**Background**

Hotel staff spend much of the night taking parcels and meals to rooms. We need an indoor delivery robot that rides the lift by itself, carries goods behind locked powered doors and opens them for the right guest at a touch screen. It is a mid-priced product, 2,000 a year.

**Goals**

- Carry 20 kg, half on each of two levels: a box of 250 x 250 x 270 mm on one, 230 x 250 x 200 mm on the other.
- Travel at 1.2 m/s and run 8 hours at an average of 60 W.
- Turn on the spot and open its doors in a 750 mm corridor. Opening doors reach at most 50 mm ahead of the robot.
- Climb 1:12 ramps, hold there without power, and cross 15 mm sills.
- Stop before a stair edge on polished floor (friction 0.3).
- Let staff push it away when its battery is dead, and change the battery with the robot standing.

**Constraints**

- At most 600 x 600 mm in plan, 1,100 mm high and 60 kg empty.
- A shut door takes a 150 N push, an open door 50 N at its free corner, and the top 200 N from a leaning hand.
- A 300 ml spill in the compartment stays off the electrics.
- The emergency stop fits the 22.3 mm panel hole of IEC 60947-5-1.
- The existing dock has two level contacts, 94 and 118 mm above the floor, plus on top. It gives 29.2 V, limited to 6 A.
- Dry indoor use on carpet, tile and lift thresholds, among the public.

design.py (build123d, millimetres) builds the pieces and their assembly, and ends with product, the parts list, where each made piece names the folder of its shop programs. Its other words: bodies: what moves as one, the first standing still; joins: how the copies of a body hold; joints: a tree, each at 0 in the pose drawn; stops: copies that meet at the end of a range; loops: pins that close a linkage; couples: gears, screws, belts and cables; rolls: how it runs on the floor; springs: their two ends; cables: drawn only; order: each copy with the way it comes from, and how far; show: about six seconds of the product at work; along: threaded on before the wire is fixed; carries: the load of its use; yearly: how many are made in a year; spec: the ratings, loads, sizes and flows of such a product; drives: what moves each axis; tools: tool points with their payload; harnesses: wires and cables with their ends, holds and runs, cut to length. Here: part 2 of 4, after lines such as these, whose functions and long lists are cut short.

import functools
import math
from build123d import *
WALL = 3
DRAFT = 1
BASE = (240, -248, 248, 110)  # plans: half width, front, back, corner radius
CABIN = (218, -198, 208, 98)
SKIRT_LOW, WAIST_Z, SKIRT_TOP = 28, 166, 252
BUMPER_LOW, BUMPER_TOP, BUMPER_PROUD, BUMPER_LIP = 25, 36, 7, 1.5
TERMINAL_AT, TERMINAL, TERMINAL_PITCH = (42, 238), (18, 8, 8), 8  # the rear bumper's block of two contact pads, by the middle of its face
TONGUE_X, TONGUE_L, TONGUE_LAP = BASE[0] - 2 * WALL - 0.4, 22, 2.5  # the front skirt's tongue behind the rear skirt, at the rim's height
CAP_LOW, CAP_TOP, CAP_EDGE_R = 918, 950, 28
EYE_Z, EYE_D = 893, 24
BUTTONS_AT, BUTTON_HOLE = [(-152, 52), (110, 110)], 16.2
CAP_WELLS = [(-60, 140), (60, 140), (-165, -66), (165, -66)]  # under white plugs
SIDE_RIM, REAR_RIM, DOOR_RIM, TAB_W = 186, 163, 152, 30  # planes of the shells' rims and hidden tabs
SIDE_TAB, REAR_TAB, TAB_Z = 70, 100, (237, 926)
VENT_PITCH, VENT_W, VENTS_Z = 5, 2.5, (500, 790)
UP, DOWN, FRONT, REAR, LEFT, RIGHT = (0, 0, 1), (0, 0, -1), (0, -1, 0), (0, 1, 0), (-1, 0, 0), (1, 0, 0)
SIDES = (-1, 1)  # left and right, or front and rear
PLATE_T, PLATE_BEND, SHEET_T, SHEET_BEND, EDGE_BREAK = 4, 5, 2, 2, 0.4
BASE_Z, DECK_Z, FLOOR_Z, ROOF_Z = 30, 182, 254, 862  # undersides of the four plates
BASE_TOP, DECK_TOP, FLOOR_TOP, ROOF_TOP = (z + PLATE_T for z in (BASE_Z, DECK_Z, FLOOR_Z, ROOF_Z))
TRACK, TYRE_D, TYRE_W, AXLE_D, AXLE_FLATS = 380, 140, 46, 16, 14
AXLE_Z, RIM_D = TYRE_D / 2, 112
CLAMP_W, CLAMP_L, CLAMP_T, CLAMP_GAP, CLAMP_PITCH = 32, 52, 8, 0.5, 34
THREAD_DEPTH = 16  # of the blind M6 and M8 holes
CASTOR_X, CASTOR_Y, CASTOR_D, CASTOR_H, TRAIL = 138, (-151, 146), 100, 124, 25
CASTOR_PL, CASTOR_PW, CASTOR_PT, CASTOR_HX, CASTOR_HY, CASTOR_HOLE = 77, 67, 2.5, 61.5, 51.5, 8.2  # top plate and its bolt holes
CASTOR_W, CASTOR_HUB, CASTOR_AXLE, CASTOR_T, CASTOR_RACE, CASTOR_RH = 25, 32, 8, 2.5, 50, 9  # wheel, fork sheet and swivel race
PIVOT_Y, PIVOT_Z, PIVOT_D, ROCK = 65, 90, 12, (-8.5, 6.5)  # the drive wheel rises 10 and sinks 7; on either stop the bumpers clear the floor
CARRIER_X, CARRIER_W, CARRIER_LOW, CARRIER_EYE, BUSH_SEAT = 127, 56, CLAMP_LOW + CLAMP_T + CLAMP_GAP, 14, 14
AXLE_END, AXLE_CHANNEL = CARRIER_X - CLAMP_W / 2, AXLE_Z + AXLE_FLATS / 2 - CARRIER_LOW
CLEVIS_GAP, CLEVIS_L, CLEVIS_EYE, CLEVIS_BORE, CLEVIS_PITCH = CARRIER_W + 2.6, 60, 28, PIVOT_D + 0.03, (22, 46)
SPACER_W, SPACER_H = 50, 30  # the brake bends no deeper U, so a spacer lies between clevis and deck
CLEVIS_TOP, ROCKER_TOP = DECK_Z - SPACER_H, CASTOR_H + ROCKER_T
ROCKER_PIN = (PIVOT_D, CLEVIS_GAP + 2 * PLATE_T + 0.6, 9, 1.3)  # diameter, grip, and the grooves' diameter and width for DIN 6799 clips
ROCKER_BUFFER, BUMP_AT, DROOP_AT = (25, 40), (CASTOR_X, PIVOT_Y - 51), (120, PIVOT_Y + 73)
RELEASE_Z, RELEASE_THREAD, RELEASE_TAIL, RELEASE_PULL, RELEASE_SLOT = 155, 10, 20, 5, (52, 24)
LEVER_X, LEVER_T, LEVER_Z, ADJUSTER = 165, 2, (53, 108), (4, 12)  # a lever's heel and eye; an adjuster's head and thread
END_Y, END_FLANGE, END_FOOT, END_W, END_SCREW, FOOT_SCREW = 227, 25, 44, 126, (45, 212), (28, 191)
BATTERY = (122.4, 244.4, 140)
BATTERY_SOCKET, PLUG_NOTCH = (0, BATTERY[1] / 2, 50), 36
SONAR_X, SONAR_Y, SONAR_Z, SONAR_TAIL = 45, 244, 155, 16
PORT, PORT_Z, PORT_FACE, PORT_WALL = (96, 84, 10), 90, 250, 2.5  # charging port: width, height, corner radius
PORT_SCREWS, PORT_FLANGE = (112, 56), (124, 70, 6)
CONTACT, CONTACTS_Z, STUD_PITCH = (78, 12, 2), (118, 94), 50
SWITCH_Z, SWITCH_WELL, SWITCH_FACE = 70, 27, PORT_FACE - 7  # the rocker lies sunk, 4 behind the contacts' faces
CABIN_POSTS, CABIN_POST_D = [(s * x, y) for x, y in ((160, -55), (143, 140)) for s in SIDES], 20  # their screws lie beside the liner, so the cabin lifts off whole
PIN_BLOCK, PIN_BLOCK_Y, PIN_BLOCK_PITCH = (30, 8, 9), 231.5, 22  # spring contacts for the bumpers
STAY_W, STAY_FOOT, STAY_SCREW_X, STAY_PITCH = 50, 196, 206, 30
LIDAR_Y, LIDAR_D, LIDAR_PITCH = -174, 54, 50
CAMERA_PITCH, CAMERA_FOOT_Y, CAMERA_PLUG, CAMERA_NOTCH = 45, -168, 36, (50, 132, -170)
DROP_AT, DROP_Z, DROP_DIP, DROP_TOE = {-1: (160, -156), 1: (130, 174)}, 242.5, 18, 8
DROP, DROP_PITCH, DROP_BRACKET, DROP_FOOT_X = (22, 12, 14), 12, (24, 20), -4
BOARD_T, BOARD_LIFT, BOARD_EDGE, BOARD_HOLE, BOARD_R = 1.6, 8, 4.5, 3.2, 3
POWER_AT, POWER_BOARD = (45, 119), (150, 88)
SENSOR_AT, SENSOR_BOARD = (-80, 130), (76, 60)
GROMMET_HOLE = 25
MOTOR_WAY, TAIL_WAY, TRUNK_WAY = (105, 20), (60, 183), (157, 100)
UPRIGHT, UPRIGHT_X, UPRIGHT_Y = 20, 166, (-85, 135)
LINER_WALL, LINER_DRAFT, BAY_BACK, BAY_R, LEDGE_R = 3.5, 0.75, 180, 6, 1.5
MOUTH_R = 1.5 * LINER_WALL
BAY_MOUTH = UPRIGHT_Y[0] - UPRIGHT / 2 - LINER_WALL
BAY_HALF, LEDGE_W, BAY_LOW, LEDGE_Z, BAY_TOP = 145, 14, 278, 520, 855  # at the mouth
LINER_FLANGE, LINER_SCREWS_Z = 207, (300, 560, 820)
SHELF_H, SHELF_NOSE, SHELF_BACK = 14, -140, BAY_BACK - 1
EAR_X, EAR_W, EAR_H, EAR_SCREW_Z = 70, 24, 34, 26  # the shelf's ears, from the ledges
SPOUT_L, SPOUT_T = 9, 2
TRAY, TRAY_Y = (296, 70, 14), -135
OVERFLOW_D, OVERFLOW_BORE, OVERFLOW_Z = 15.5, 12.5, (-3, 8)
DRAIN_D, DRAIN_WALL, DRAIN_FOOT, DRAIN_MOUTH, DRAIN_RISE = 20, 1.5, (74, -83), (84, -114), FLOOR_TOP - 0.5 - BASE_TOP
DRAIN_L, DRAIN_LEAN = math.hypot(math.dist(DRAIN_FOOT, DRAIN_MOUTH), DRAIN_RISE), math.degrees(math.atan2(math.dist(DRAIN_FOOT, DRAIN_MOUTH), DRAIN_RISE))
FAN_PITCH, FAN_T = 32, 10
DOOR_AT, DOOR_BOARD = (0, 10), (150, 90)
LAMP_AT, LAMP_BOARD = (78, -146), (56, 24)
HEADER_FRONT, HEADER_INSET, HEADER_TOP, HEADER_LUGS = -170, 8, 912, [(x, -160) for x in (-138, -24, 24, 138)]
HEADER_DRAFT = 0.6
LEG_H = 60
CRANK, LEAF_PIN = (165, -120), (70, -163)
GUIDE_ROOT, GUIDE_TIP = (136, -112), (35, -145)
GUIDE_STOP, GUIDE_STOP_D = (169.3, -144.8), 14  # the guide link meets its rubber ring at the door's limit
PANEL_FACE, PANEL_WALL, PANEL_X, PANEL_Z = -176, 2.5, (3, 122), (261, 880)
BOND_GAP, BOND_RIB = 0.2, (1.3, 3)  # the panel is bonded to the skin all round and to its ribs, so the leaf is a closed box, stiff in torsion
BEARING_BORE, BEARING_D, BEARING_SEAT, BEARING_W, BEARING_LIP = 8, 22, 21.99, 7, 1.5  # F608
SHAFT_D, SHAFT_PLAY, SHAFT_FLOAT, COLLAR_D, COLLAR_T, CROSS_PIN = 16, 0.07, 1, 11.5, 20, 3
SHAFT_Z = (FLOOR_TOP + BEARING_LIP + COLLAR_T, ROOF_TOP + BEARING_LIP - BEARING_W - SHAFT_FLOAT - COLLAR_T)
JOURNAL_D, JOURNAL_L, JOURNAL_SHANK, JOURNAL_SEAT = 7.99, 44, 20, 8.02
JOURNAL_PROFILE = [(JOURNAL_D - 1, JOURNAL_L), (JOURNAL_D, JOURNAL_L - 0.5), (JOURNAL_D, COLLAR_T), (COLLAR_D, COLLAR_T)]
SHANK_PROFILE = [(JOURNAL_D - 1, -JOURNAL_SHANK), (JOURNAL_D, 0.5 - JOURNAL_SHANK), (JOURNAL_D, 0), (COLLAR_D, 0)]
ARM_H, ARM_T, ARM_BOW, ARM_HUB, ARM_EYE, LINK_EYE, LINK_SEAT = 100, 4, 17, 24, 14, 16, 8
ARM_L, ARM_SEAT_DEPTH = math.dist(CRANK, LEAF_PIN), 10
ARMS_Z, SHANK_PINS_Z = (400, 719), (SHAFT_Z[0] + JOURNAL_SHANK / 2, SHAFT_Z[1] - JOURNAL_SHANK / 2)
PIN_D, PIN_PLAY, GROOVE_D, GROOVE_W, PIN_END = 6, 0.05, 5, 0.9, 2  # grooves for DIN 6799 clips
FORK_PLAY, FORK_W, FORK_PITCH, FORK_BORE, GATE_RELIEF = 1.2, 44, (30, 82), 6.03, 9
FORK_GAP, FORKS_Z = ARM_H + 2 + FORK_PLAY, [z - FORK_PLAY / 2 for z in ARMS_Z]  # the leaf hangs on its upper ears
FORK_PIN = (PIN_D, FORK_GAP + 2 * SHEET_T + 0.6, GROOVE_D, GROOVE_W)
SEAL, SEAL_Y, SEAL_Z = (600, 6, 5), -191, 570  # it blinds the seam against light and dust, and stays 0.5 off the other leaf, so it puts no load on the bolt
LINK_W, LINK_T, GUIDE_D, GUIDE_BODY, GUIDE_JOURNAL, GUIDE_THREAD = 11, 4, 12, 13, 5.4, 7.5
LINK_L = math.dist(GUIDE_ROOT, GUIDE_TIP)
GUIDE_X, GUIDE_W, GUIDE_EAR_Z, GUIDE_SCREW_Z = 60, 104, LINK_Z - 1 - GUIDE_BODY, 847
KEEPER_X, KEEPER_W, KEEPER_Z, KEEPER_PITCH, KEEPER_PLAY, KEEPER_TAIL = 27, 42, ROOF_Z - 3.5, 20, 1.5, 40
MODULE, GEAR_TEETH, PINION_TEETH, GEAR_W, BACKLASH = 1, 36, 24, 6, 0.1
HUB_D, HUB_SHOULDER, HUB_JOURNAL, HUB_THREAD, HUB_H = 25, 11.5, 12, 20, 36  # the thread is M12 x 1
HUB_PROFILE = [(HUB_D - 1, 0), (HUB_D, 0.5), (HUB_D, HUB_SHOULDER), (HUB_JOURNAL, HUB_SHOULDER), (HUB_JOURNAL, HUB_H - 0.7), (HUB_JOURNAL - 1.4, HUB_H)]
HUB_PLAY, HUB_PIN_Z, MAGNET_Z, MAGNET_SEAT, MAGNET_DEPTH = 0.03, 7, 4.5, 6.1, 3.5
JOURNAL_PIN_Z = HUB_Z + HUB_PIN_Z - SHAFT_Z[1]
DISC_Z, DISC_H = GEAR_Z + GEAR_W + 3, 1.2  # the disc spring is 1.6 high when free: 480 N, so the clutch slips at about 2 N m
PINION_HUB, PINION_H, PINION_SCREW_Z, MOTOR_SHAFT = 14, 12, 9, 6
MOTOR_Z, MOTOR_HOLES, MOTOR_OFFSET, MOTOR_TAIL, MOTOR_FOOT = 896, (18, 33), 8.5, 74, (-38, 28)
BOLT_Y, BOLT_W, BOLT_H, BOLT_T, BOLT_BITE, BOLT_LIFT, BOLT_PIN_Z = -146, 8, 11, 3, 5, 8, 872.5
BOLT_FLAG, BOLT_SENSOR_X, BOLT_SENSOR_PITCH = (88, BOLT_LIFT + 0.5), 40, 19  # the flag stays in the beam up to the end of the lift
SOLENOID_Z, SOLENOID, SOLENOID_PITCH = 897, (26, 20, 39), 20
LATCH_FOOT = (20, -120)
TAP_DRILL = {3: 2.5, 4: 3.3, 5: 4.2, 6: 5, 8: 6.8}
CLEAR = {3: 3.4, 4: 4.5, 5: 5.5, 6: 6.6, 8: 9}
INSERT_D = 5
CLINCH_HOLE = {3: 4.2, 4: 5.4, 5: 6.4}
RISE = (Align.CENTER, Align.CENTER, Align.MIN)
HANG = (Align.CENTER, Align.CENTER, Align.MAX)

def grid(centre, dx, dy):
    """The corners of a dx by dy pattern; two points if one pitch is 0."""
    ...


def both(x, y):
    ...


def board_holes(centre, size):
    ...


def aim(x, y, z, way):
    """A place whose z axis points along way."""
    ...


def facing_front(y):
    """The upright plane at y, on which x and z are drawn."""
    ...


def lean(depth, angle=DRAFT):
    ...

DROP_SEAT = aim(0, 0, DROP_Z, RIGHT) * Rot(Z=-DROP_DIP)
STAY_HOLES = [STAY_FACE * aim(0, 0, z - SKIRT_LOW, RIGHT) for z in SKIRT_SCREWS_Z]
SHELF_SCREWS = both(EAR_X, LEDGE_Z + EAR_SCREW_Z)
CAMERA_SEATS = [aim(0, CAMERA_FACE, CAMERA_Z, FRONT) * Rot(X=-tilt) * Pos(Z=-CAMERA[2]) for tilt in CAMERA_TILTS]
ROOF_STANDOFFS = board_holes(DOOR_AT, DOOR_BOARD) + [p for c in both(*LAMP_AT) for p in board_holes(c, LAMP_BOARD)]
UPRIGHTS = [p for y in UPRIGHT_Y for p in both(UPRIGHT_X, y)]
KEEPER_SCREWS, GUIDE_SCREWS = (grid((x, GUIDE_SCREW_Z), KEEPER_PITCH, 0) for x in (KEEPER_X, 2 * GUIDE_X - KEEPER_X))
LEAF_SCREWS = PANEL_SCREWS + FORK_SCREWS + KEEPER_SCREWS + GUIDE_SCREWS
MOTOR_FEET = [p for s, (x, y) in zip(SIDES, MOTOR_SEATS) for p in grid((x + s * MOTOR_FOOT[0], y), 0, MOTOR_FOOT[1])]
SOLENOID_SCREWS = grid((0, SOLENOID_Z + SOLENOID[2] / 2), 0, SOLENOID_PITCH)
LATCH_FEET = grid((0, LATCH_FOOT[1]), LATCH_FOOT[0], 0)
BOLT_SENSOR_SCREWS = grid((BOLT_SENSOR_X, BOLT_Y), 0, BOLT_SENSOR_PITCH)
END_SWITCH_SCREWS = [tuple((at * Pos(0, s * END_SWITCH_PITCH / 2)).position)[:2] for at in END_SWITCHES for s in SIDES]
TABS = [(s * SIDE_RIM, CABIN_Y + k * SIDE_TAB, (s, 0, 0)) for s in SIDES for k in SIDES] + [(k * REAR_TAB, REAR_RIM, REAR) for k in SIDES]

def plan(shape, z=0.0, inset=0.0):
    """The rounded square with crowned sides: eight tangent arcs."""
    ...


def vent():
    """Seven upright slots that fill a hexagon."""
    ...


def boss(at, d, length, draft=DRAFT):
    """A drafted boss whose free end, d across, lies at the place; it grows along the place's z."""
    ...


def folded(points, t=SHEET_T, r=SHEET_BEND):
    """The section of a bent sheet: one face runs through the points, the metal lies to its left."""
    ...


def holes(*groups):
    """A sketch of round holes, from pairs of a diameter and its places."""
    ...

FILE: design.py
def make_rocker_clevis():
    """Hangs under the deck, and holds the rocker's pin at both ends."""
    half, low = CLEVIS_GAP / 2 + PLATE_T, PIVOT_Z - CLEVIS_EYE / 2
    with BuildPart() as clevis:
        extrude(Plane.XZ * folded([(half, low), (half, CLEVIS_TOP), (-half, CLEVIS_TOP), (-half, low)], PLATE_T, PLATE_BEND), amount=CLEVIS_L / 2, both=True)
        with BuildSketch(Plane.YZ) as cheek:
            right = [(CLEVIS_EYE / 2 - 1, low), (CLEVIS_L / 2, CLEVIS_TOP - 15), (CLEVIS_L / 2, CLEVIS_TOP)]
            Polygon(*right, *[(-y, z) for y, z in right[::-1]], align=None)
            fillet(cheek.vertices().group_by(Axis.Y)[0], 12)
        extrude(amount=half, both=True, mode=Mode.INTERSECT)
        extrude(Plane.YZ * holes((CLEVIS_BORE, [(0, PIVOT_Z)])), amount=half, both=True, mode=Mode.SUBTRACT)
        extrude(Plane.XY.offset(CLEVIS_TOP) * holes((6, grid((0, 0), *CLEVIS_PITCH))), amount=-PLATE_T, mode=Mode.SUBTRACT)
    return clevis.part


def make_clevis_spacer():
    """A length of flat bar; its y axis points up on the robot."""
    with BuildPart() as spacer:
        Box(SPACER_W, SPACER_H, CLEVIS_L)
        extrude(Plane.XZ * holes((CLEAR[6], grid((0, 0), *CLEVIS_PITCH))), amount=SPACER_H, both=True, mode=Mode.SUBTRACT)
    return spacer.part


def clip_pin(d, grip, groove_d, groove_w):
    """A length of ground bar with a clip's groove at each end."""
    with BuildPart() as pin:
        Cylinder(d / 2, grip + 2 * (groove_w + PIN_END))
        chamfer(pin.edges().filter_by(GeomType.CIRCLE), 0.5)
        with Locations(aim(0, 0, grip / 2, UP), aim(0, 0, -grip / 2, DOWN)):
            add(ring(2 * d, groove_d, groove_w), mode=Mode.SUBTRACT)
    return pin.part


def make_rocker_pin():
    return clip_pin(*ROCKER_PIN)


def make_axle_clamp():
    with BuildPart() as clamp:
        with BuildSketch():
            RectangleRounded(CLAMP_W, CLAMP_L, 4)
            add(holes((CLEAR[6], grid((0, 0), 0, CLAMP_PITCH))), mode=Mode.SUBTRACT)
        extrude(amount=CLAMP_T)
    return clamp.part


def make_skirt_stay():
    """Hangs from the deck outside the drive wheel; two screws tie both skirts to it at their seam."""
    face = [(TONGUE_X - lean(z - SKIRT_LOW), z) for z in (BUMPER_TOP + 2, DECK_Z)]
    with BuildPart() as stay:
        extrude(Plane.XZ * folded([*face, (STAY_FOOT, DECK_Z)], PLATE_T, PLATE_BEND), amount=STAY_W / 2, both=True)
        with Locations(*STAY_HOLES):
            Cylinder(2, 3 * PLATE_T, mode=Mode.SUBTRACT)
        extrude(Plane.XY.offset(DECK_Z) * holes((6, grid((STAY_SCREW_X, 0), 0, STAY_PITCH))), amount=-PLATE_T, mode=Mode.SUBTRACT)
    return stay.part


def camera_bracket(seat):
    top, slope = (seat * Pos(0, 8, -SHEET_T)).position, seat.y_axis.direction
    heel = top - slope * (top.Z - DECK_TOP) / slope.Z
    with BuildPart() as bracket:
        extrude(Plane.YZ * folded([(CAMERA_FOOT_Y - 6, DECK_TOP), (heel.Y, DECK_TOP), (top.Y, top.Z)]), amount=CAMERA_PITCH / 2 + 6, both=True)
        fillet(bracket.edges().filter_by(lambda edge: abs(edge.length - SHEET_T) < 0.01).group_by(Axis.Z)[-1], 4)
        extrude(holes((CLEAR[3], both(CAMERA_PITCH / 2, CAMERA_FOOT_Y))), amount=DECK_TOP + SHEET_T, mode=Mode.SUBTRACT)
        extrude(seat * holes((CLEAR[3], both(CAMERA_PITCH / 2, 0))), amount=-SHEET_T, mode=Mode.SUBTRACT)
    return bracket.part


def make_camera_bracket():
    return camera_bracket(CAMERA_SEATS[0])


def make_tilted_camera_bracket():
    return camera_bracket(CAMERA_SEATS[1])


def drop_sensor_bracket(hand):
    """The sensor lies against its side, on two slanted holes."""
    (wide, foot), back = DROP_BRACKET, DROP[2] / 2 + SHEET_T
    with BuildPart() as bracket:
        extrude(Plane.XZ * folded([(back - foot, DECK_TOP), (back, DECK_TOP), (back, DROP_Z + 8)]), amount=wide / 2, both=True)
        fillet(bracket.edges().filter_by(Axis.X).group_by(Axis.Z)[-1], 3)
        extrude(holes((CLEAR[3], grid((DROP_FOOT_X, 0), 0, DROP_PITCH))), amount=DECK_TOP + SHEET_T, mode=Mode.SUBTRACT)
        extrude(DROP_SEAT * holes((3, both(DROP_PITCH / 2, 0))), amount=back, mode=Mode.SUBTRACT)
        if hand < 0:
            mirror(about=Plane.YZ, mode=Mode.REPLACE)
    return bracket.part


def make_drop_sensor_bracket():
    return drop_sensor_bracket(1)


def make_mirrored_drop_sensor_bracket():
    return drop_sensor_bracket(-1)


def port_body(inset=0.0):
    with BuildPart() as body:
        with BuildSketch():
            RectangleRounded(PORT[0] - 2 * inset, PORT[1] - 2 * inset, PORT[2] - inset)
        extrude(amount=PORT_FACE - END_Y - inset, taper=DRAFT)
        fillet(body.edges().group_by(Axis.Z)[-1], 3.5 - inset)
    return body.part


def switch_well(grow=0.0):
    with BuildPart() as well:
        add(boss(Pos(0, PORT_Z - SWITCH_Z, SWITCH_FACE - END_Y - grow), SWITCH_WELL + 2 * grow, PORT_FACE - SWITCH_FACE + 1))
        fillet(well.edges().sort_by(Axis.Z)[0], PORT_WALL / 2 + grow)
    return well.part


def make_charging_port():
    """The insulating carrier of the contacts and the main switch; its y axis points down on the robot."""
    with BuildPart() as port:
        add(port_body())
        with BuildSketch():
            RectangleRounded(*PORT_FLANGE)
        extrude(amount=SHEET_T)
        fillet(port.edges(Select.NEW).filter_by(Plane.XY).group_by(Axis.Z)[-1], PORT_WALL / 2)
        add(port_body(PORT_WALL), mode=Mode.SUBTRACT)
        add(switch_well(PORT_WALL))
        fillet(port.edges(Select.NEW), PORT_WALL / 2)
        add(switch_well(), mode=Mode.SUBTRACT)
        fillet(port.edges(Select.NEW), 1.5 * PORT_WALL)
        studs = [p for z in CONTACTS_Z for p in both(STUD_PITCH / 2, PORT_Z - z)]
        extrude(holes((CLEAR[3], grid((0, 0), *PORT_SCREWS)), (CLEAR[4], studs), (20, [(0, PORT_Z - SWITCH_Z)])), amount=PORT_FACE - END_Y, mode=Mode.SUBTRACT)
    return port.part


def make_charging_contact():
    with BuildPart() as contact:
        with BuildSketch():
            SlotOverall(*CONTACT[:2])
            add(holes((4, both(STUD_PITCH / 2, 0))), mode=Mode.SUBTRACT)
        extrude(amount=CONTACT[2])
    return contact.part


# ================================================================ Cabin
def cabin_plate(z, tab_z, front, inset, half):
    """A plate across the cabin, with six ears bent toward the shells' tabs."""
    way = math.copysign(1, tab_z - z)
    face, bend = z + PLATE_T * (way < 0), PLATE_T + PLATE_BEND + 2
    with BuildPart() as plate:
        with BuildSketch(Plane.XY.offset(z)) as outline:
            mouth = BAY_MOUTH + LINER_WALL
            Polygon((-half, front), (half, front), (half, mouth), (-half, mouth), align=None)
            add(plan(CABIN, 0, inset), mode=Mode.INTERSECT)
            Polygon(*both(SIDE_RIM - bend, mouth), *both(SIDE_RIM - bend, REAR_RIM - bend)[::-1], align=None)
            fillet([v for v in outline.vertices() if v.Y >= mouth - 1 and abs(v.X) < SIDE_RIM - bend + 1], 4)
        extrude(amount=PLATE_T)
        for x, y, out in TABS:
            section = [(-bend - 1, face), (0, face), (0, tab_z + 8 * way)][::int(way)]
            extrude(Plane((x, y, 0), x_dir=out, z_dir=Vector(out).cross(Vector(UP))) * folded(section, PLATE_T, PLATE_BEND), amount=TAB_W / 2, both=True)
            with Locations(aim(x, y, tab_z, out)):
                Cylinder(CLINCH_HOLE[4] / 2, PLATE_T, align=HANG, mode=Mode.SUBTRACT)
        extrude(holes((CLEAR[5], UPRIGHTS), (BEARING_SEAT, both(*CRANK)), (GROMMET_HOLE, both(*TRUNK_WAY))), amount=CAP_TOP, mode=Mode.SUBTRACT)
    return plate.part


def make_floor_plate():
    with BuildPart() as plate:
        add(cabin_plate(FLOOR_Z, TAB_Z[0], CABIN[1], 2 * WALL, SIDE_RIM - 1))
        extrude(holes((CLEAR[8], CABIN_POSTS), (DRAIN_D + 2, both(*DRAIN_MOUTH))), amount=CAP_TOP, mode=Mode.SUBTRACT)
    return plate.part


def make_roof_plate():
    with BuildPart() as plate:
        add(cabin_plate(ROOF_Z, TAB_Z[1], HEADER_FRONT, HEADER_INSET, CABIN[0]))
        with BuildSketch(Plane.XY.offset(ROOF_Z)):
            add(holes((CLEAR[4], both(*GUIDE_ROOT) + both(*GUIDE_STOP)), (CLINCH_HOLE[4], CAP_WELLS), (CLINCH_HOLE[3], ROOF_STANDOFFS), (3, MOTOR_FEET + LATCH_FEET + END_SWITCH_SCREWS + HEADER_LUGS + BOLT_SENSOR_SCREWS)))
            with Locations(*both(KEEPER_X, BOLT_Y)):
                Rectangle(BOLT_W + 0.6, BOLT_T + 0.6)
            with Locations(*both(*LAMP_AT)):
                SlotOverall(36, 14)
        extrude(amount=PLATE_T, mode=Mode.SUBTRACT)
    return plate.part


def upright_section():
    """The usual 20 x 20 profile with four 6 mm slots."""
    with BuildSketch() as section:
        RectangleRounded(UPRIGHT, UPRIGHT, 1.5)
        Circle(TAP_DRILL[5] / 2, mode=Mode.SUBTRACT)
        half = [(4, 2.8), (6.7, 5.5), (8.2, 5.5), (8.2, 3.1), (UPRIGHT / 2, 3.1)]
        with PolarLocations(0, 4):
            Polygon(*[(x, -y) for x, y in half], *half[::-1], align=None, mode=Mode.SUBTRACT)
    return section.sketch


def make_upright():
    with BuildPart() as upright:
        extrude(upright_section(), amount=ROOF_Z - FLOOR_TOP)
        with Locations(aim(0, 0, 0, UP), aim(0, 0, ROOF_Z - FLOOR_TOP, DOWN)):
            Cylinder(2.5, THREAD_DEPTH - 1, align=RISE, mode=Mode.SUBTRACT)
    return upright.part


def bay_section(y, grow=0.0):
    """The bay across, at y: the lower half is narrower, so that the shelf has a ledge on each side."""
    out = grow - lean(y - BAY_MOUTH, LINER_DRAFT)
    right = [(BAY_HALF - LEDGE_W + out, BAY_LOW - out), (BAY_HALF - LEDGE_W + out, LEDGE_Z - out), (BAY_HALF + out, LEDGE_Z - out), (BAY_HALF + out, BAY_TOP + out)]
    section = Face(Wire.make_polygon([(x, y, z) for x, z in right] + [(-x, y, z) for x, z in right[::-1]]))
    for (x, z), radius in zip(right, (BAY_R + grow, BAY_R - grow, LEDGE_R + grow, BAY_R + grow)):
        section = section.fillet_2d(radius, [section.vertices().sort_by_distance((s * x, y, z))[0] for s in SIDES])
    return section


def bay_body(grow=0.0):
    with BuildPart() as body:
        loft([bay_section(BAY_MOUTH, grow), bay_section(BAY_BACK + grow, grow)], ruled=True)
        fillet(body.edges().group_by(Axis.Y)[-1], 1 + grow)
    return body.part


def make_liner():
    with BuildPart() as liner:
        add(bay_body(LINER_WALL))
        with BuildSketch(facing_front(BAY_MOUTH)):
            with Locations((0, (FLOOR_TOP + ROOF_Z) / 2)):
                RectangleRounded(2 * LINER_FLANGE, ROOF_Z - FLOOR_TOP - 1, 3)
            add(holes((CLEAR[4], [p for z in LINER_SCREWS_Z for p in both(UPRIGHT_X, z)])), mode=Mode.SUBTRACT)
        extrude(amount=-LINER_WALL)
        fillet(liner.edges(Select.NEW), MOUTH_R - LINER_WALL)
        add(bay_body(), mode=Mode.SUBTRACT)
        fillet(liner.faces().sort_by(Axis.Y)[0].inner_wires().sort_by(SortBy.LENGTH)[-1].edges(), MOUTH_R)
        with BuildSketch(facing_front(BAY_BACK)):
            with Locations(*[(0, z) for z in VENTS_Z]):
                add(vent())
            add(holes((CLEAR[3], grid((0, VENTS_Z[1]), FAN_PITCH, FAN_PITCH))))
        extrude(amount=-LINER_WALL, mode=Mode.SUBTRACT)
        for x, z in SHELF_SCREWS:
            at = aim(x, BAY_BACK + 8, z, FRONT)
            add(boss(at, 2 * INSERT_D, 8 - LINER_WALL))
            add(at * Solid.make_cylinder(INSERT_D / 2, 8), mode=Mode.SUBTRACT)
        with BuildPart() as spout:  # it leads spills from the sloping floor into the drip tray
            loft([bay_section(BAY_MOUTH + 2 * MOUTH_R, SPOUT_T + 0.3), bay_section(BAY_MOUTH - SPOUT_L, SPOUT_T - 0.3)], ruled=True)
            extrude(bay_section(BAY_MOUTH, MOUTH_R + 0.25), amount=LINER_WALL, dir=REAR)
            fillet(spout.edges(Select.NEW).group_by(Axis.Y)[0], SPOUT_T / 2)
            loft([bay_section(BAY_MOUTH + 2 * MOUTH_R), bay_section(BAY_MOUTH - SPOUT_L)], ruled=True, mode=Mode.SUBTRACT)
            split(bisect_by=Plane((0, BAY_MOUTH, BAY_LOW + BAY_R + 3), z_dir=(0, lean(1, 10), -1)))
    return liner.part


def shelf_body(inset=0.0):
    """Origin: on the ledges, in the middle of the bay's mouth."""
    front, back = SHELF_NOSE - BAY_MOUTH + inset, SHELF_BACK - BAY_MOUTH - inset
    with BuildPart() as body:
        with BuildSketch() as outline:
            Polygon(*both(BAY_HALF - 1.6 - inset - lean(front, LINER_DRAFT), front), *both(BAY_HALF - 1.6 - inset - lean(back, LINER_DRAFT), back)[::-1], align=None)
            fillet(outline.vertices().group_by(Axis.Y)[0], 36 - inset)
            fillet(outline.vertices().group_by(Axis.Y)[-1], 6 - inset)
        extrude(amount=SHELF_H - inset, taper=DRAFT)
        fillet(body.edges().group_by(Axis.Z)[-1], 4 - inset)
    return body.part


def shelf_ears(depth=WALL):
    """Two forked ears that lie on the liner's back wall. A screw in each fork keeps the shelf from tipping and from being drawn out."""
    wall = Rot(X=-LINER_DRAFT) * facing_front(BAY_BACK - BAY_MOUTH).location
    with BuildPart() as ears:
        with BuildSketch(wall) as outline:
            with Locations(*both(EAR_X, EAR_H / 2)):
                Trapezoid(EAR_W, EAR_H, 85)
            with Locations(*both(EAR_X, EAR_SCREW_Z - 2.2)):
                Trapezoid(CLEAR[4] + lean(2 * EAR_H, 3), EAR_H, 87, rotation=180, align=(Align.CENTER, Align.MAX), mode=Mode.SUBTRACT)
            fillet(outline.vertices().group_by(Axis.Y)[-1], 2)
        extrude(amount=depth)
        split(bisect_by=Plane.XY)
    return ears.part


def make_shelf():
    with BuildPart() as shelf:
        add(shelf_body())
        add(shelf_ears())
        with BuildPart(mode=Mode.SUBTRACT):
            add(shelf_body(WALL))
            with BuildSketch(Plane.YZ):  # ribs from ledge to ledge
                with Locations((120, 1)), GridLocations(45, 0, 6, 1):
                    Polygon((-0.7, 0), (0.7, 0), (0.9, SHELF_H - WALL), (-0.9, SHELF_H - WALL), align=None)
            extrude(amount=BAY_HALF, both=True, mode=Mode.SUBTRACT)
    return shelf.part


def tray_body(inset=0.0):
    with BuildPart() as body:
        with BuildSketch(Plane.XY.offset(TRAY[2])):
            RectangleRounded(TRAY[0] - 2 * inset, TRAY[1] - 2 * inset, 24 - inset)
        extrude(amount=inset - TRAY[2], taper=5)
        fillet(body.edges().group_by(Axis.Z)[0], 4 - inset)
    return body.part


def make_drip_tray():
    with BuildPart() as tray:
        add(tray_body())
        add(tray_body(SHEET_T), mode=Mode.SUBTRACT)
        low, high = OVERFLOW_Z
        for x, y in both(DRAIN_MOUTH[0], DRAIN_MOUTH[1] - TRAY_Y):  # the standpipes reach down into the drain pipes, and so locate the tray
            add([boss(Pos(x, y, low), OVERFLOW_D, -low), boss(aim(x, y, high, DOWN), OVERFLOW_D, high - SHEET_T)])
        add(overflow_bores(), mode=Mode.SUBTRACT)
    return tray.part


def overflow_bores():
    low, high = OVERFLOW_Z
    return [boss(Pos(x, y, low), OVERFLOW_BORE, high - low, 0.6) for x, y in both(DRAIN_MOUTH[0], DRAIN_MOUTH[1] - TRAY_Y)]


def make_drain_pipe():
    """It leans past the front castor's swing; both ends are mitred to lie level."""
    with BuildPart() as pipe:
        with Locations((0, 0, -DRAIN_D)):
            add(ring(DRAIN_D, DRAIN_D - 2 * DRAIN_WALL, DRAIN_L + 2 * DRAIN_D))
        for z, keep in ((0, Keep.TOP), (DRAIN_L, Keep.BOTTOM)):
            split(bisect_by=Plane((0, 0, z), z_dir=(-lean(1, DRAIN_LEAN), 0, 1)), keep=keep)
    return pipe.part


def header_outline(z, inset):
    with BuildSketch(Plane.XY.offset(z)) as outline:
        add(plan(CABIN, 0, HEADER_INSET + inset))
        Polygon(*both(CABIN[0], HEADER_FRONT + inset), *both(CABIN[0], BAY_MOUTH - 2 - lean(z - ROOF_TOP))[::-1], align=None, mode=Mode.INTERSECT)
    return outline.sketch.face()


def make_header():
    """The wall that hides the door drives while the doors are open."""
    slim = lean(HEADER_TOP - ROOF_TOP, HEADER_DRAFT)
    with BuildPart() as header:
        loft([header_outline(ROOF_TOP, 0), header_outline(HEADER_TOP, slim)], ruled=True)
        loft([header_outline(ROOF_TOP, WALL), header_outline(HEADER_TOP, WALL - slim)], ruled=True, mode=Mode.SUBTRACT)
        with BuildSketch(Plane.XY.offset(ROOF_TOP)):
            with Locations(*[(x, y - 2) for x, y in HEADER_LUGS]):
                RectangleRounded(12, 14, 2)
            add(holes((CLEAR[3], HEADER_LUGS)), mode=Mode.SUBTRACT)
        extrude(amount=SHEET_T)
        with Locations(aim(0, HEADER_FRONT, EYE_Z, REAR)):  # a parallel seat for the camera
            Cylinder(EYE_D / 2, WALL, align=RISE)
            Cylinder(BUTTON_HOLE / 2, WALL, align=RISE, mode=Mode.SUBTRACT)
    return header.part


def make_lamp_lens():
    with BuildPart() as lens:
        with BuildSketch():
            RectangleRounded(41, 22, 4)
        extrude(amount=SHEET_T)
    return lens.part


# ================================================================ Door linkage and drive
def panel_outline(side, inset):
    with BuildSketch(facing_front(PANEL_FACE - inset)) as outline:
        with Locations((side * sum(PANEL_X) / 2, sum(PANEL_Z) / 2)):
            RectangleRounded(PANEL_X[1] - PANEL_X[0] - 2 * inset, PANEL_Z[1] - PANEL_Z[0] - 2 * inset, 8 - inset)
    return outline.sketch


def panel_body(side, inset=0.0):
    with BuildPart() as body:
        extrude(panel_outline(side, inset), amount=30, taper=-DRAFT)
        fillet(body.edges().group_by(Axis.Y)[-1], 3.5 - inset)
    return body.part


def bond_ribs():
    """They stand on the skin: one just inside the panel's rim, so that the adhesive works in shear, and one across each row of bosses."""
    with BuildPart() as ribs:
        extrude(panel_outline(1, PANEL_WALL + BOND_GAP), amount=30, taper=-DRAFT)
        with BuildPart(mode=Mode.SUBTRACT):
            extrude(panel_outline(1, PANEL_WALL + BOND_GAP + BOND_RIB[0]).moved(Pos(Y=BOND_RIB[0])), amount=30, taper=0.6)
            extrude(plan(CABIN, 0, WALL + BOND_RIB[1]), amount=CAP_TOP, dir=UP)
            with BuildSketch(facing_front(PANEL_FACE)):
                with Locations(*[(0, z) for z in sorted({z for _, z in LEAF_SCREWS})]):
                    Rectangle(2 * PANEL_X[1], BOND_RIB[0])
            extrude(amount=40, taper=-0.6, mode=Mode.SUBTRACT)
    return ribs.part


def door_panel(side):
    with BuildPart() as panel:
        add(panel_body(side))
        add(panel_body(side, PANEL_WALL), mode=Mode.SUBTRACT)
        extrude(plan(CABIN, 0, WALL + BOND_GAP), amount=CAP_TOP, dir=UP, mode=Mode.INTERSECT)
        extrude(facing_front(PANEL_FACE) * holes((CLEAR[3], [(side * x, z) for x, z in LEAF_SCREWS])), amount=PANEL_WALL, mode=Mode.SUBTRACT)
    return panel.part


def make_left_door_panel():
    return door_panel(-1)


def make_right_door_panel():
    return door_panel(1)


def make_door_seal():
    with BuildPart() as seal:
        with BuildSketch():
            RectangleRounded(*SEAL[:2], 1)
        extrude(amount=SEAL[2])
    return seal.part


def arm_section():
    """Origin on the crank shaft, the leaf's pin on the x axis; the bow clears the side shell when the door is open."""
    with BuildSketch() as section:
        SlotArc(Edge.make_three_point_arc((0, 0), (ARM_L / 2, -ARM_BOW), (ARM_L, 0)), ARM_T)
        Circle(ARM_HUB / 2)
        with Locations((ARM_L, 0)):
            Circle(ARM_EYE / 2)
        fillet([v for v in section.vertices() if v.Y < -0.5], 3)
        add(holes((SHAFT_D - 1, [(0, 0)]), (LINK_SEAT - 0.4, [(ARM_L, 0)])), mode=Mode.SUBTRACT)
    return section.sketch


def make_door_arm():
    with BuildPart() as arm:
        extrude(arm_section(), amount=ARM_H / 2, both=True)
        with Locations(aim(ARM_L, 0, -ARM_H / 2, UP), aim(ARM_L, 0, ARM_H / 2, DOWN)):
            Cylinder(LINK_SEAT / 2, ARM_SEAT_DEPTH, align=RISE, mode=Mode.SUBTRACT)
        with Locations(aim(0, 0, -ARM_H / 2, UP), aim(0, 0, ARM_H / 2, DOWN)):  # reamed for the shaft, with a lead-in
            Cylinder(SHAFT_D / 2, ARM_H / 2, align=RISE, mode=Mode.SUBTRACT)
            Cone(SHAFT_D / 2 + 0.3, SHAFT_D / 2, 0.3, align=RISE, mode=Mode.SUBTRACT)
        Cylinder(CROSS_PIN / 2, ARM_HUB + 4, rotation=(0, 90, 0), mode=Mode.SUBTRACT)
    return arm.part

def make_crank_shaft():
    """All four cross holes come from one jig, so the pins clock arms and journals. It is too long for the lathe, so its journals are pieces of their own"""
    length = SHAFT_Z[1] - SHAFT_Z[0]
    with BuildPart() as shaft:
        Cylinder((SHAFT_D - SHAFT_PLAY) / 2, length, align=RISE)
        chamfer(shaft.edges().filter_by(GeomType.CIRCLE), 1)
        with Locations(aim(0, 0, 0, UP), aim(0, 0, length, DOWN)):
            Cylinder(JOURNAL_SEAT / 2, JOURNAL_SHANK + 1, align=RISE, mode=Mode.SUBTRACT)
            Cone(JOURNAL_SEAT / 2 + 0.3, JOURNAL_SEAT / 2, 0.3, align=RISE, mode=Mode.SUBTRACT)
        with Locations(*[aim(0, 0, z - SHAFT_Z[0], RIGHT) for z in ARMS_Z + SHANK_PINS_Z]):
            Cylinder(CROSS_PIN / 2, 2 * SHAFT_D, mode=Mode.SUBTRACT)
    return shaft.part


def make_shaft_journal():
    """Slid and pinned into each end of the crank shaft, on whose face the origin lies; the collar touches only the bearing's inner ring."""
    with BuildPart() as journal:
        with BuildSketch(Plane.XZ):
            Polygon((0, -JOURNAL_SHANK), *[(d / 2, z) for d, z in SHANK_PROFILE + JOURNAL_PROFILE[::-1]], (0, JOURNAL_L), align=None)
        revolve(axis=Axis.Z)
        with Locations(aim(0, 0, JOURNAL_PIN_Z, RIGHT), aim(0, 0, -JOURNAL_SHANK / 2, RIGHT)):
            Cylinder(CROSS_PIN / 2, SHAFT_D, mode=Mode.SUBTRACT)
    return journal.part


def ring(outside, bore, length):
    with BuildPart() as tube:
        with BuildSketch():
            Circle(outside / 2)
            Circle(bore / 2, mode=Mode.SUBTRACT)
        extrude(amount=length)
    return tube.part


def make_leaf_fork():
    """Origin on the leaf's pin, halfway between the ears. The hole in the middle of the web clears the stub of the door panel's gate."""
    back, half = PANEL_FACE - LEAF_PIN[1], FORK_GAP / 2 + SHEET_T
    with BuildPart() as fork:
        extrude(Plane.YZ * folded([(8, half), (back, half), (back, -half), (8, -half)]), amount=FORK_W / 2, both=True)
        fillet(fork.edges().filter_by(Axis.Z).group_by(Axis.Y)[-1], 8)
        Cylinder(FORK_BORE / 2, 2 * half, mode=Mode.SUBTRACT)
        extrude(facing_front(back) * holes((CLEAR[3], grid((0, 0), *FORK_PITCH)), (GATE_RELIEF, [(0, 0)])), amount=-SHEET_T, mode=Mode.SUBTRACT)
    return fork.part


def make_leaf_pin():
    return clip_pin(*FORK_PIN)


def make_guide_link():
    with BuildPart() as link:
        with BuildSketch() as outline:
            Rectangle(LINK_L, LINK_W, align=(Align.MIN, Align.CENTER))
            add(holes((LINK_EYE, [(0, 0), (LINK_L, 0)])))
            fillet([v for v in outline.vertices() if abs(v.Y) > 1], 6)
            add(holes((LINK_SEAT, [(0, 0), (LINK_L, 0)])), mode=Mode.SUBTRACT)
        extrude(amount=LINK_T)
    return link.part


def make_guide_pin():
    groove = GUIDE_BODY + GUIDE_JOURNAL
    with BuildPart() as pin:
        Cylinder(GUIDE_D / 2, GUIDE_BODY, align=RISE)
        Cylinder((PIN_D - PIN_PLAY) / 2, groove + GROOVE_W + PIN_END, align=RISE)
        chamfer(pin.edges().group_by(Axis.Z)[0] + pin.edges().group_by(Axis.Z)[-1], 0.5)
        with Locations((0, 0, groove)):
            add(ring(2 * PIN_D, GROOVE_D, GROOVE_W), mode=Mode.SUBTRACT)
        Cylinder(2, GUIDE_THREAD, align=RISE, mode=Mode.SUBTRACT)
        Cylinder(TAP_DRILL[4] / 2, GUIDE_THREAD + 2, align=RISE, mode=Mode.SUBTRACT)
    return pin.part


def make_guide_bracket():
    """Spreads the guide link's force over the leaf; with a pin hole on each side, it serves either leaf."""
    low = GUIDE_EAR_Z - PLATE_T
    with BuildPart() as bracket:
        extrude(Plane.YZ * folded([(PANEL_FACE, GUIDE_SCREW_Z + 8), (PANEL_FACE, low), (GUIDE_TIP[1] + 10, low)], PLATE_T, PLATE_BEND), amount=GUIDE_W / 2, both=True)
        fillet(bracket.edges().filter_by(Axis.Z).group_by(Axis.Y)[-1], 16)
        extrude(holes((CLEAR[4], both(GUIDE_X - GUIDE_TIP[0], GUIDE_TIP[1]))), amount=GUIDE_EAR_Z, mode=Mode.SUBTRACT)
        extrude(facing_front(PANEL_FACE) * holes((4, [(x - GUIDE_X, z) for x, z in KEEPER_SCREWS + GUIDE_SCREWS])), amount=-PLATE_T, mode=Mode.SUBTRACT)
    return bracket.part


def make_latch_keeper():
    """Takes the bolt just under the roof plate; while the leaf is ajar, its tail holds the bolt up."""
    face = PANEL_FACE + PLATE_T
    with BuildPart() as keeper:
        extrude(Plane.YZ * folded([(BOLT_Y + KEEPER_TAIL, KEEPER_Z), (face, KEEPER_Z), (face, GUIDE_SCREW_Z - 10)]), amount=KEEPER_W / 2, both=True)
        fillet(keeper.edges().filter_by(Axis.Z).group_by(Axis.Y)[-1], 5)
        with BuildSketch(Plane.XY.offset(KEEPER_Z)):
            with Locations((0, BOLT_Y)):
                RectangleRounded(BOLT_W + 2 * KEEPER_PLAY, BOLT_T + 2 * KEEPER_PLAY, 1)
        extrude(amount=-SHEET_T, mode=Mode.SUBTRACT)
        extrude(facing_front(face) * holes((CLEAR[3], both(KEEPER_PITCH / 2, GUIDE_SCREW_Z))), amount=-SHEET_T, mode=Mode.SUBTRACT)
    return keeper.part


def gear_outline(teeth):
    """Involute teeth of 20 degrees, one of them on the x axis."""
    pitch = MODULE * teeth / 2
    base, root, tip = pitch * math.cos(math.radians(20)), pitch - 1.25 * MODULE, pitch + MODULE

    def flank(r, tooth, side):
        roll = [math.acos(min(base / v, 1)) for v in (pitch, r)]
        half = (math.pi * MODULE / 2 - BACKLASH) / (2 * pitch) + math.tan(roll[0]) - roll[0] - math.tan(roll[1]) + roll[1]
        return Vector(r, 0).rotate(Axis.Z, 360 * tooth / teeth + side * math.degrees(half))

    with BuildSketch() as outline:
        with BuildLine():
            for k in range(teeth):
                for side in SIDES:
                    Line(flank(root, k, side), flank(base, k, side))
                    ThreePointArc(*[flank(r, k, side) for r in (base, pitch, tip)])
                Line(flank(tip, k, -1), flank(tip, k, 1))
                Line(flank(root, k, 1), flank(root, k + 1, -1))
        make_face()
    return outline.sketch


def make_door_gear():
    with BuildPart() as gear:
        extrude(gear_outline(GEAR_TEETH), amount=GEAR_W)
        Hole((HUB_JOURNAL + HUB_PLAY) / 2)
    return gear.part


def make_door_pinion():
    with BuildPart() as pinion:
        extrude(gear_outline(PINION_TEETH), amount=GEAR_W)
        Cylinder(PINION_HUB / 2, PINION_H, align=RISE)
        Hole((MOTOR_SHAFT + HUB_PLAY) / 2)
        with Locations(aim(0, 0, PINION_SCREW_Z, RIGHT)):
            Cylinder(1.5, PINION_HUB, align=RISE, mode=Mode.SUBTRACT)
    return pinion.part


def make_clutch_hub():
    """Pinned to the crank shaft; a disc spring presses the gear on its shoulder, and its magnet works the end switches."""
    with BuildPart() as hub:
        with BuildSketch(Plane.XZ):
            Polygon(*[(d / 2, z) for d, z in HUB_PROFILE], ((BEARING_BORE + HUB_PLAY) / 2, HUB_H), ((BEARING_BORE + HUB_PLAY) / 2, 0), align=None)
        revolve(axis=Axis.Z)
        with Locations(aim(0, 0, HUB_PIN_Z, FRONT)):
            Cylinder(CROSS_PIN / 2, 2 * HUB_D, mode=Mode.SUBTRACT)
        with Locations(aim(HUB_D / 2 - MAGNET_DEPTH, 0, MAGNET_Z, RIGHT)):
            Cylinder(MAGNET_SEAT / 2, MAGNET_DEPTH, align=RISE, mode=Mode.SUBTRACT)
    return hub.part


def make_motor_bracket():
    """Origin under the middle of the gearbox; the foot lies toward -x."""
    web, top = MOTOR_FOOT[0] + 14, MOTOR_Z - SHEET_T
    with BuildPart() as bracket:
        extrude(Plane.XZ * folded([(MOTOR_FOOT[0] - 7, ROOF_TOP), (web, ROOF_TOP), (web, top), (15, top)]), amount=22, both=True)
        with BuildSketch():
            add(holes((CLEAR[3], grid((0, 0), *MOTOR_HOLES))))
            with Locations(*grid((MOTOR_FOOT[0], 0), 0, MOTOR_FOOT[1])):  # the gears' mesh is set in these slots
                SlotCenterToCenter(2, CLEAR[3])
            SlotCenterToCenter(2 * MOTOR_OFFSET, 10.2, rotation=90)
        extrude(amount=MOTOR_Z, mode=Mode.SUBTRACT)
    return bracket.part


def make_latch_bolt():
    """Drawn flat, its y axis points up on the robot. The prongs drop through the roof plate into both leaves, and only then does a flag clear the bolt sensor's beam.
    Without power it is lifted by hand, with the top cap unscrewed."""
    with BuildPart() as bolt:
        with BuildSketch() as outline:
            Rectangle(2 * KEEPER_X + BOLT_W, BOLT_H, align=(Align.CENTER, Align.MIN))
            with Locations((0, BOLT_H)):
                Rectangle(*BOLT_FLAG, align=(Align.CENTER, Align.MAX))
            with Locations(*both(KEEPER_X, 0)):
                Rectangle(BOLT_W, ROOF_TOP - KEEPER_Z + BOLT_BITE, align=(Align.CENTER, Align.MAX))
            fillet(outline.vertices().group_by(Axis.Y)[0] + outline.vertices().group_by(Axis.Y)[-1], 2.5)
            add(holes((CROSS_PIN + 0.2, [(0, BOLT_PIN_Z - ROOF_TOP)])), mode=Mode.SUBTRACT)
        extrude(amount=BOLT_T)
    return bolt.part


def make_latch_bracket():
    face = BOLT_Y + SOLENOID[1] / 2
    with BuildPart() as bracket:
        extrude(Plane.YZ * folded([(face, SOLENOID_Z + SOLENOID[2]), (face, ROOF_TOP), (LATCH_FOOT[1] + 7, ROOF_TOP)]), amount=LATCH_FOOT[0] / 2 + 6, both=True)
        fillet(bracket.edges().filter_by(Axis.Y).group_by(Axis.Z)[-1], 4)
        extrude(holes((CLEAR[3], LATCH_FEET)), amount=CAP_TOP, mode=Mode.SUBTRACT)
        extrude(facing_front(face) * holes((CLEAR[3], SOLENOID_SCREWS)), amount=-SHEET_T, mode=Mode.SUBTRACT)
    return bracket.part


# ================================================================ Circuit boards (bare)
def bare_board(size):
    with BuildPart() as board:
        with BuildSketch():
            RectangleRounded(*size, BOARD_R)
            add(holes((BOARD_HOLE, board_holes((0, 0), size))), mode=Mode.SUBTRACT)
        extrude(amount=BOARD_T)
    return board.part


def make_power_board():
    return bare_board(POWER_BOARD)


def make_sensor_board():
    return bare_board(SENSOR_BOARD)


def make_door_board():
    return bare_board(DOOR_BOARD)


def make_lamp_board():
    return bare_board(LAMP_BOARD)


# ================================================================ Standard parts
@functools.cache
def make_button_screw(d, length):
    head, high, key = {3: (5.7, 1.65, 2), 4: (7.6, 2.2, 2.5), 5: (9.5, 2.75, 3), 6: (10.5, 3.3, 4), 8: (14, 4.4, 5)}[d]  # ISO 7380
    with BuildPart() as screw:
        with BuildSketch(Plane.XZ):
            Polygon((0, -length), (0.39 * d, -length), (d / 2, 0.11 * d - length), (d / 2, 0), (head / 2, 0), (head / 2, 0.15 * high), (0.45 * head, 0.4 * high), (0.22 * head, high), (0, high), align=None)
        revolve(axis=Axis.Z)
        with BuildSketch(Plane.XY.offset(high)):
            RegularPolygon(key / 2, 6, major_radius=False)
        extrude(amount=-0.6 * high, mode=Mode.SUBTRACT)
    return screw.part


def make_post_screw():
    with BuildPart() as screw:  # ISO 4017: a spanner reaches it from the side
        with BuildSketch():
            RegularPolygon(6.5, 6, major_radius=False)
        extrude(amount=5.3)
        Cylinder(4, 16, align=HANG)
        chamfer(screw.edges().group_by(Axis.Z)[0], 0.6)
    return screw.part


@functools.cache
def make_tapping_screw(length):
    with BuildPart() as screw:
        with BuildSketch(Plane.XZ):
            Polygon((0, -length), (0.3, -length), (1.45, 2.3 - length), (1.45, 0), (2.75, 0), (2.75, 1.4), (1.8, 2.4), (0, 2.4), align=None)
        revolve(axis=Axis.Z)
        with Locations((0, 0, 2.4)):
            Box(3, 0.7, 2.4, mode=Mode.SUBTRACT)
            Box(0.7, 3, 2.4, mode=Mode.SUBTRACT)
    return screw.part


def make_set_screw():
    with BuildPart() as screw:
        Cylinder(1.5, 4, align=HANG)
        chamfer(screw.edges().group_by(Axis.Z)[0], 0.35)
        with BuildSketch():
            RegularPolygon(0.75, 6, major_radius=False)
        extrude(amount=-1.5, mode=Mode.SUBTRACT)
    return screw.part


@functools.cache
def make_nut(d, flats, high):
    with BuildPart() as nut:
        with BuildSketch():
            RegularPolygon(flats / 2, 6, major_radius=False)
            Circle(d / 2, mode=Mode.SUBTRACT)
        extrude(amount=high)
    return nut.part


@functools.cache
def stepped(*steps, bore=0):
    """A round part, from its steps: diameter, from z, to z."""
    with BuildPart() as part:
        for d, low, high in steps:
            with Locations((0, 0, low)):
                Cylinder(d / 2, high - low, align=RISE)
        if bore:
            Hole(bore / 2)
    return part.part


def make_lock_nut(d):
    flats, metal, high = {3: (5.5, 2.4, 4), 4: (7, 3.2, 5), 8: (13, 6.8, 9.2)}[d]
    with BuildPart() as nut:
        add(make_nut(d, flats, metal))
        add(ring(0.9 * flats, d, high))
    return nut.part


def make_clinch_nut(d):
    outside, high = {3: (6.3, 1.5), 4: (7.9, 2), 5: (8.7, 2)}[d]
    return stepped((outside, 0, high), (CLINCH_HOLE[d], -0.9, 0), bore=d)


def make_bearing_inner_ring(play=0.0):
    return stepped((12.5 + 2 * play, -BEARING_W, 0), (18, 1.8 - BEARING_W - play, play - 1.8), bore=0 if play else BEARING_BORE)  # with its row of balls


def make_bearing_outer_ring():
    with BuildPart() as outer:
        add(stepped((BEARING_D, -BEARING_W, 0), (25, -BEARING_LIP, 0)))
        add(make_bearing_inner_ring(0.04), mode=Mode.SUBTRACT)
    return outer.part


def make_bush(shaft, length):
    return stepped(({6: 12, 12: 20}[shaft], 0, 1), (shaft + 2.04, 1 - length, 0), bore=shaft + 0.04)  # sold oversize, for an H7 seat


@functools.cache
def make_spring_pin(length):
    with BuildPart() as pin:
        Cylinder(CROSS_PIN / 2, length)
        chamfer(pin.edges().filter_by(GeomType.CIRCLE), 0.3)
        Hole(0.9)
    return pin.part


@functools.cache
def make_e_clip(groove=GROOVE_D):
    outside, thick = {5: (11, 0.7), 9: (18.5, 1.1)}[groove]  # DIN 6799
    with BuildPart() as clip:
        with BuildSketch():
            Circle(outside / 2)
            Circle(groove / 2, mode=Mode.SUBTRACT)
            Rectangle(outside, 0.82 * groove, align=(Align.MIN, Align.CENTER), mode=Mode.SUBTRACT)
        extrude(amount=thick)
    return clip.part


def make_disc_spring():
    with BuildPart() as disc:
        with BuildSketch(Plane.XZ):
            Polygon((12.5, 0), (12.5, 0.7), (6.8, DISC_H), (6.1, DISC_H), (6.1, DISC_H - 0.7), (11.8, 0), align=None)
        revolve(axis=Axis.Z)
    return disc.part


def make_slot_nut():
    with BuildPart() as nut:  # origin on the upright's face
        with BuildSketch(Plane.XZ):
            right = [(2.9, -0.6), (2.9, -1.8), (5.2, -1.8), (5.2, -3.3), (3.5, -5)]
            Polygon(*[(-x, z) for x, z in right], *right[::-1], align=None)
        extrude(amount=8, both=True)
        Hole(2)
        with Locations((0, 5, -4.5)):  # a sprung ball bears on the slot's floor, and keeps the nut where it is put
            Sphere(1.5)
    return nut.part


def make_cap_leg():
    with BuildPart() as leg:
        with BuildSketch():
            RegularPolygon(3.5, 6, major_radius=False)
        extrude(amount=LEG_H)
        Cylinder(2, 6, align=HANG)
        with Locations((0, 0, LEG_H)):
            Cylinder(2, 10, align=HANG, mode=Mode.SUBTRACT)
    return leg.part


@functools.cache
def make_rubber_foot(d, high):
    with BuildPart() as foot:
        Cone(0.42 * d, d / 2, high, align=HANG)
    return foot.part


def make_rocker_buffer():
    with BuildPart() as buffer:
        Cylinder(ROCKER_BUFFER[0] / 2, ROCKER_BUFFER[1], align=HANG)
        Cylinder(3, 8, align=HANG, mode=Mode.SUBTRACT)
    return buffer.part


def make_grommet():
    with BuildPart() as grommet:
        add(stepped((GROMMET_HOLE + 3, -2, 0), (GROMMET_HOLE, 0, PLATE_T), (GROMMET_HOLE + 3, PLATE_T, PLATE_T + 2), bore=19))
        fillet(grommet.edges().group_by(Axis.Z)[0] + grommet.edges().group_by(Axis.Z)[-1], 1.2)
    return grommet.part


def make_tie_mount():
    with BuildPart() as mount:  # the bundle lies along x
        Box(19, 19, 1.5, align=RISE)
        Box(9, 6, 5, align=RISE)
        with Locations((0, 0, 1.5)):
            Box(5, 6, 2, align=RISE, mode=Mode.SUBTRACT)
    return mount.part


# ================================================================ Bought units
def socket(at, wide, high, deep):
    """The room that a plug takes in a unit's wall."""
    return Solid.make_box(wide, high, deep, Plane((-wide / 2, -high / 2, -deep))).moved(at)


def make_hub_stator():
    """Origin in the wheel's middle, z outward."""
    reach = TRACK / 2 - AXLE_END
    with BuildPart() as stator:
        add(stepped((AXLE_D, -reach, 18), (96, -11, 11), (44, LEVER_X - TRACK / 2, 0.5 - TYRE_W / 2)))  # axle, winding and the brake's end plate
        with Locations(*[(0, s * (AXLE_FLATS / 2 + 1), -reach) for s in SIDES]):
            Box(AXLE_D, 2, (CARRIER_W + CLAMP_W) / 2 + 0.2, align=RISE, mode=Mode.SUBTRACT)
    return stator.part


def make_brake_lever():
    """The brake's own hand release. Origin on the axle, on the brake's end plate; z inward, x up."""
    heel, eye = (z - AXLE_Z for z in LEVER_Z)
    with BuildPart() as lever:
        with BuildSketch():
            Circle(-heel)
            with Locations((eye / 2, 0)):
                SlotCenterToCenter(eye, 12)
            Circle(AXLE_D / 2 + 1, mode=Mode.SUBTRACT)
            with Locations((eye + 4, 0)):  # the cable's nipple hooks in behind this slot
                SlotCenterToCenter(8, 1.8, mode=Mode.SUBTRACT)
        extrude(amount=LEVER_T)
    return lever.part


def make_cable_adjuster():
    with BuildPart() as adjuster:
        add(make_nut(4.2, 10, ADJUSTER[0]))
        add(stepped((6, -ADJUSTER[1], 0), bore=2))
    return adjuster.part


def make_release_body():
    with BuildPart() as body:  # origin on the tail wall's outer face
        add(stepped((16, 0, 3), (RELEASE_THREAD, -RELEASE_TAIL, 0)))
        Cylinder(3.05, 24, mode=Mode.SUBTRACT)
    return body.part


def make_release_knob():
    with BuildPart() as knob:  # pushed in, it lies behind the charging contacts' faces
        add(stepped((6, -12, 17), (20, 17, PORT_FACE - END_Y - 1)))
        fillet(knob.edges().group_by(Axis.Z)[-1], 2)
    return knob.part


def make_hub_rotor():
    with BuildPart() as rotor:
        Cylinder(RIM_D / 2, TYRE_W - 2)
        chamfer(rotor.edges().filter_by(GeomType.CIRCLE), 2)
        add(stepped((AXLE_D + 0.1, -TYRE_W, 18.1), (97, -11.1, 11.1)), mode=Mode.SUBTRACT)
        with Locations((0, 0, TYRE_W / 2 - 1)), PolarLocations(46, 6):
            Cylinder(3.5, 4, mode=Mode.SUBTRACT)
    return rotor.part


def make_hub_tyre():
    with BuildPart() as tyre:
        Cylinder(TYRE_D / 2, TYRE_W)
        fillet(tyre.edges().filter_by(GeomType.CIRCLE), 8)
        Hole(RIM_D / 2)
        with Locations((0, 0, -8), (0, 0, 6)):
            add(ring(TYRE_D + 2, TYRE_D - 4, 2), mode=Mode.SUBTRACT)
    return tyre.part


def make_castor_plate():
    with BuildPart() as plate:
        with Locations((0, 0, -CASTOR_PT / 2)):
            Box(CASTOR_PL, CASTOR_PW, CASTOR_PT)
        fillet(plate.edges().filter_by(Axis.Z), 2.5 * CASTOR_PT)
        with GridLocations(CASTOR_HX, CASTOR_HY, 2, 2):
            Hole(CASTOR_HOLE / 2)
        with Locations((0, 0, -CASTOR_PT)):  # upper ball race
            Cone(0.36 * CASTOR_RACE, 0.46 * CASTOR_RACE, 0.45 * CASTOR_RH, rotation=(180, 0, 0), align=RISE)
        floor = CASTOR_PT + CASTOR_RH + CASTOR_T
        with Locations((0, 0, -floor / 2 - 0.2)):  # king pin, riveted under the fork
            Cylinder(CASTOR_AXLE / 2 + 1, floor + 0.4 - CASTOR_PT)
        with Locations((0, 0, -floor - 0.2)):
            Cone(0.8 * CASTOR_AXLE + 1, 0.6 * CASTOR_AXLE, 0.3 * CASTOR_AXLE, rotation=(180, 0, 0), align=RISE)
        Cylinder(0.8 * CASTOR_AXLE, CASTOR_PT, mode=Mode.SUBTRACT)  # the pin's head lies sunk in the plate
    return plate.part


def make_castor_fork():
    top, axle = -CASTOR_PT - CASTOR_RH, CASTOR_D / 2 - CASTOR_H
    with BuildPart() as fork:
        with BuildSketch(Plane.YZ):  # bent sheet: a crown and two legs
            with Locations((0, top - CASTOR_H)):
                RectangleRounded(CASTOR_HUB + 2 * CASTOR_T, 2 * CASTOR_H, 2.5 * CASTOR_T)
                RectangleRounded(CASTOR_HUB, 2 * CASTOR_H - 2 * CASTOR_T, 1.5 * CASTOR_T, mode=Mode.SUBTRACT)
        extrude(amount=2 * CASTOR_D, both=True)
        with BuildSketch(Plane.XZ):  # outline from the side
            with Locations((-TRAIL, axle)):
                Circle(1.3 * CASTOR_AXLE)
            with Locations((0, top - CASTOR_RH / 2)):
                Rectangle(CASTOR_RACE, CASTOR_RH)
            make_hull()
        extrude(amount=CASTOR_D, both=True, mode=Mode.INTERSECT)
        with Locations((0, 0, top)):  # lower ball race
            Cone(CASTOR_RACE / 2, 0.46 * CASTOR_RACE, 0.5 * CASTOR_RH, align=RISE)
        with Locations((0, 0, top)):
            Cylinder(CASTOR_AXLE / 2 + 1.1, 3 * CASTOR_RH, mode=Mode.SUBTRACT)
        with Locations(Location((-TRAIL, 0, axle), (90, 0, 0))):
            Cylinder(CASTOR_AXLE / 2, CASTOR_HUB + 2 * CASTOR_T + 1.6 * CASTOR_AXLE)
        for side in (-1, 1):  # bolt head and nut
            with BuildSketch(Plane((-TRAIL, side * (CASTOR_HUB / 2 + CASTOR_T), axle), (1, 0, 0), (0, side, 0))):
                RegularPolygon(0.8 * CASTOR_AXLE, 6, major_radius=False)
            extrude(amount=0.65 * CASTOR_AXLE)
    return fork.part


def make_castor_wheel():
    with BuildPart() as wheel:
        with Locations(Location((-TRAIL, 0, CASTOR_D / 2 - CASTOR_H), (90, 0, 0))):
            Cylinder(CASTOR_D / 2, CASTOR_W)
        fillet(wheel.edges().filter_by(GeomType.CIRCLE), 0.16 * CASTOR_W)
        for side in (-1, 1):
            with Locations(Location((-TRAIL, side * CASTOR_W / 2, CASTOR_D / 2 - CASTOR_H), (90, 0, 0))):
                Cylinder(0.38 * CASTOR_D, 0.06 * CASTOR_W, mode=Mode.SUBTRACT)  # the rim lies in from the tread
                Cylinder(0.33 * CASTOR_D, 0.6 * CASTOR_W, mode=Mode.SUBTRACT)
        with Locations(Location((-TRAIL, 0, CASTOR_D / 2 - CASTOR_H), (90, 0, 0))):
            Cylinder(0.9 * CASTOR_AXLE + 2, CASTOR_HUB - 0.4)
            Cylinder(CASTOR_AXLE / 2 + 0.1, 2 * CASTOR_HUB, mode=Mode.SUBTRACT)
    return wheel.part


def make_battery():
    with BuildPart() as pack:
        Box(*BATTERY, align=RISE)
        fillet(pack.edges().filter_by(Axis.Y), 5)
        outlet = Pos(Z=-BASE_TOP) * aim(*BATTERY_SOCKET, REAR)  # XT60
        add(socket(outlet, 16, 8.7, 8.5), mode=Mode.SUBTRACT)
        with Locations(outlet), GridLocations(7.2, 0, 2, 1):
            Cylinder(1.75, 9, align=HANG)
    return pack.part


def make_bumper_terminal():
    with BuildPart() as terminal:  # it stands on the bumper's inner lip, and the skirt backs it
        with Locations((*TERMINAL_AT, BUMPER_TOP)):
            Box(*TERMINAL, align=(Align.CENTER, Align.MIN, Align.MIN))
            Box(1, 1, TERMINAL[2], align=RISE, mode=Mode.SUBTRACT)  # the gap between its pads
        extrude(plan(BASE, 0, WALL + 0.3), amount=WAIST_Z, dir=UP, mode=Mode.INTERSECT)
    return terminal.part


def make_pin_block():
    """Its two sprung pins meet a bumper's pads as the skirt slides on, so no lead hangs on the skirt. They stand 2 further out when free."""
    with BuildPart() as block:
        with BuildSketch():
            RectangleRounded(*PIN_BLOCK[:2], 1)
            add(holes((3.2, both(PIN_BLOCK_PITCH / 2, 0))), mode=Mode.SUBTRACT)
        extrude(amount=PIN_BLOCK[2])
        with Locations(*[aim(x, 0, z, REAR) for x, z in both(TERMINAL_PITCH / 2, BUMPER_TOP + TERMINAL[2] / 2 - BASE_TOP)]):
            Cylinder(1, TERMINAL_AT[1] - PIN_BLOCK_Y, align=RISE)
    return block.part


def make_sonar():
    with BuildPart() as sonar:  # origin on the wall's outer face
        add(stepped((22, 0, SONAR_Y - END_Y), (18, -SONAR_TAIL, 0)))
        fillet(sonar.edges().group_by(Axis.Z)[-1], 1)
    return sonar.part


def make_drop_sensor():
    with BuildPart() as sensor:  # it looks along x
        Box(*DROP)
        fillet(sensor.edges().filter_by(Axis.X), 1.5)
        with Locations(*both(DROP_PITCH / 2, 0)):
            Hole(1.6)
        with Locations(*[aim(DROP[0] / 2, 0, s * 2.5, RIGHT) for s in SIDES]):
            Cylinder(2, 1, mode=Mode.SUBTRACT)
    return sensor.part


def make_lidar():
    with BuildPart() as lidar:
        with BuildSketch():
            RectangleRounded(LIDAR_PITCH + 8, LIDAR_PITCH + 8, 4)
            add(holes((3.2, grid((0, 0), LIDAR_PITCH, LIDAR_PITCH))), mode=Mode.SUBTRACT)
        extrude(amount=SHEET_T)
        add(stepped((LIDAR_D, 0, 40), (46, 40, 57), (48, 57, 63)))
        fillet(lidar.edges().group_by(Axis.Z)[-1], 3)
    return lidar.part
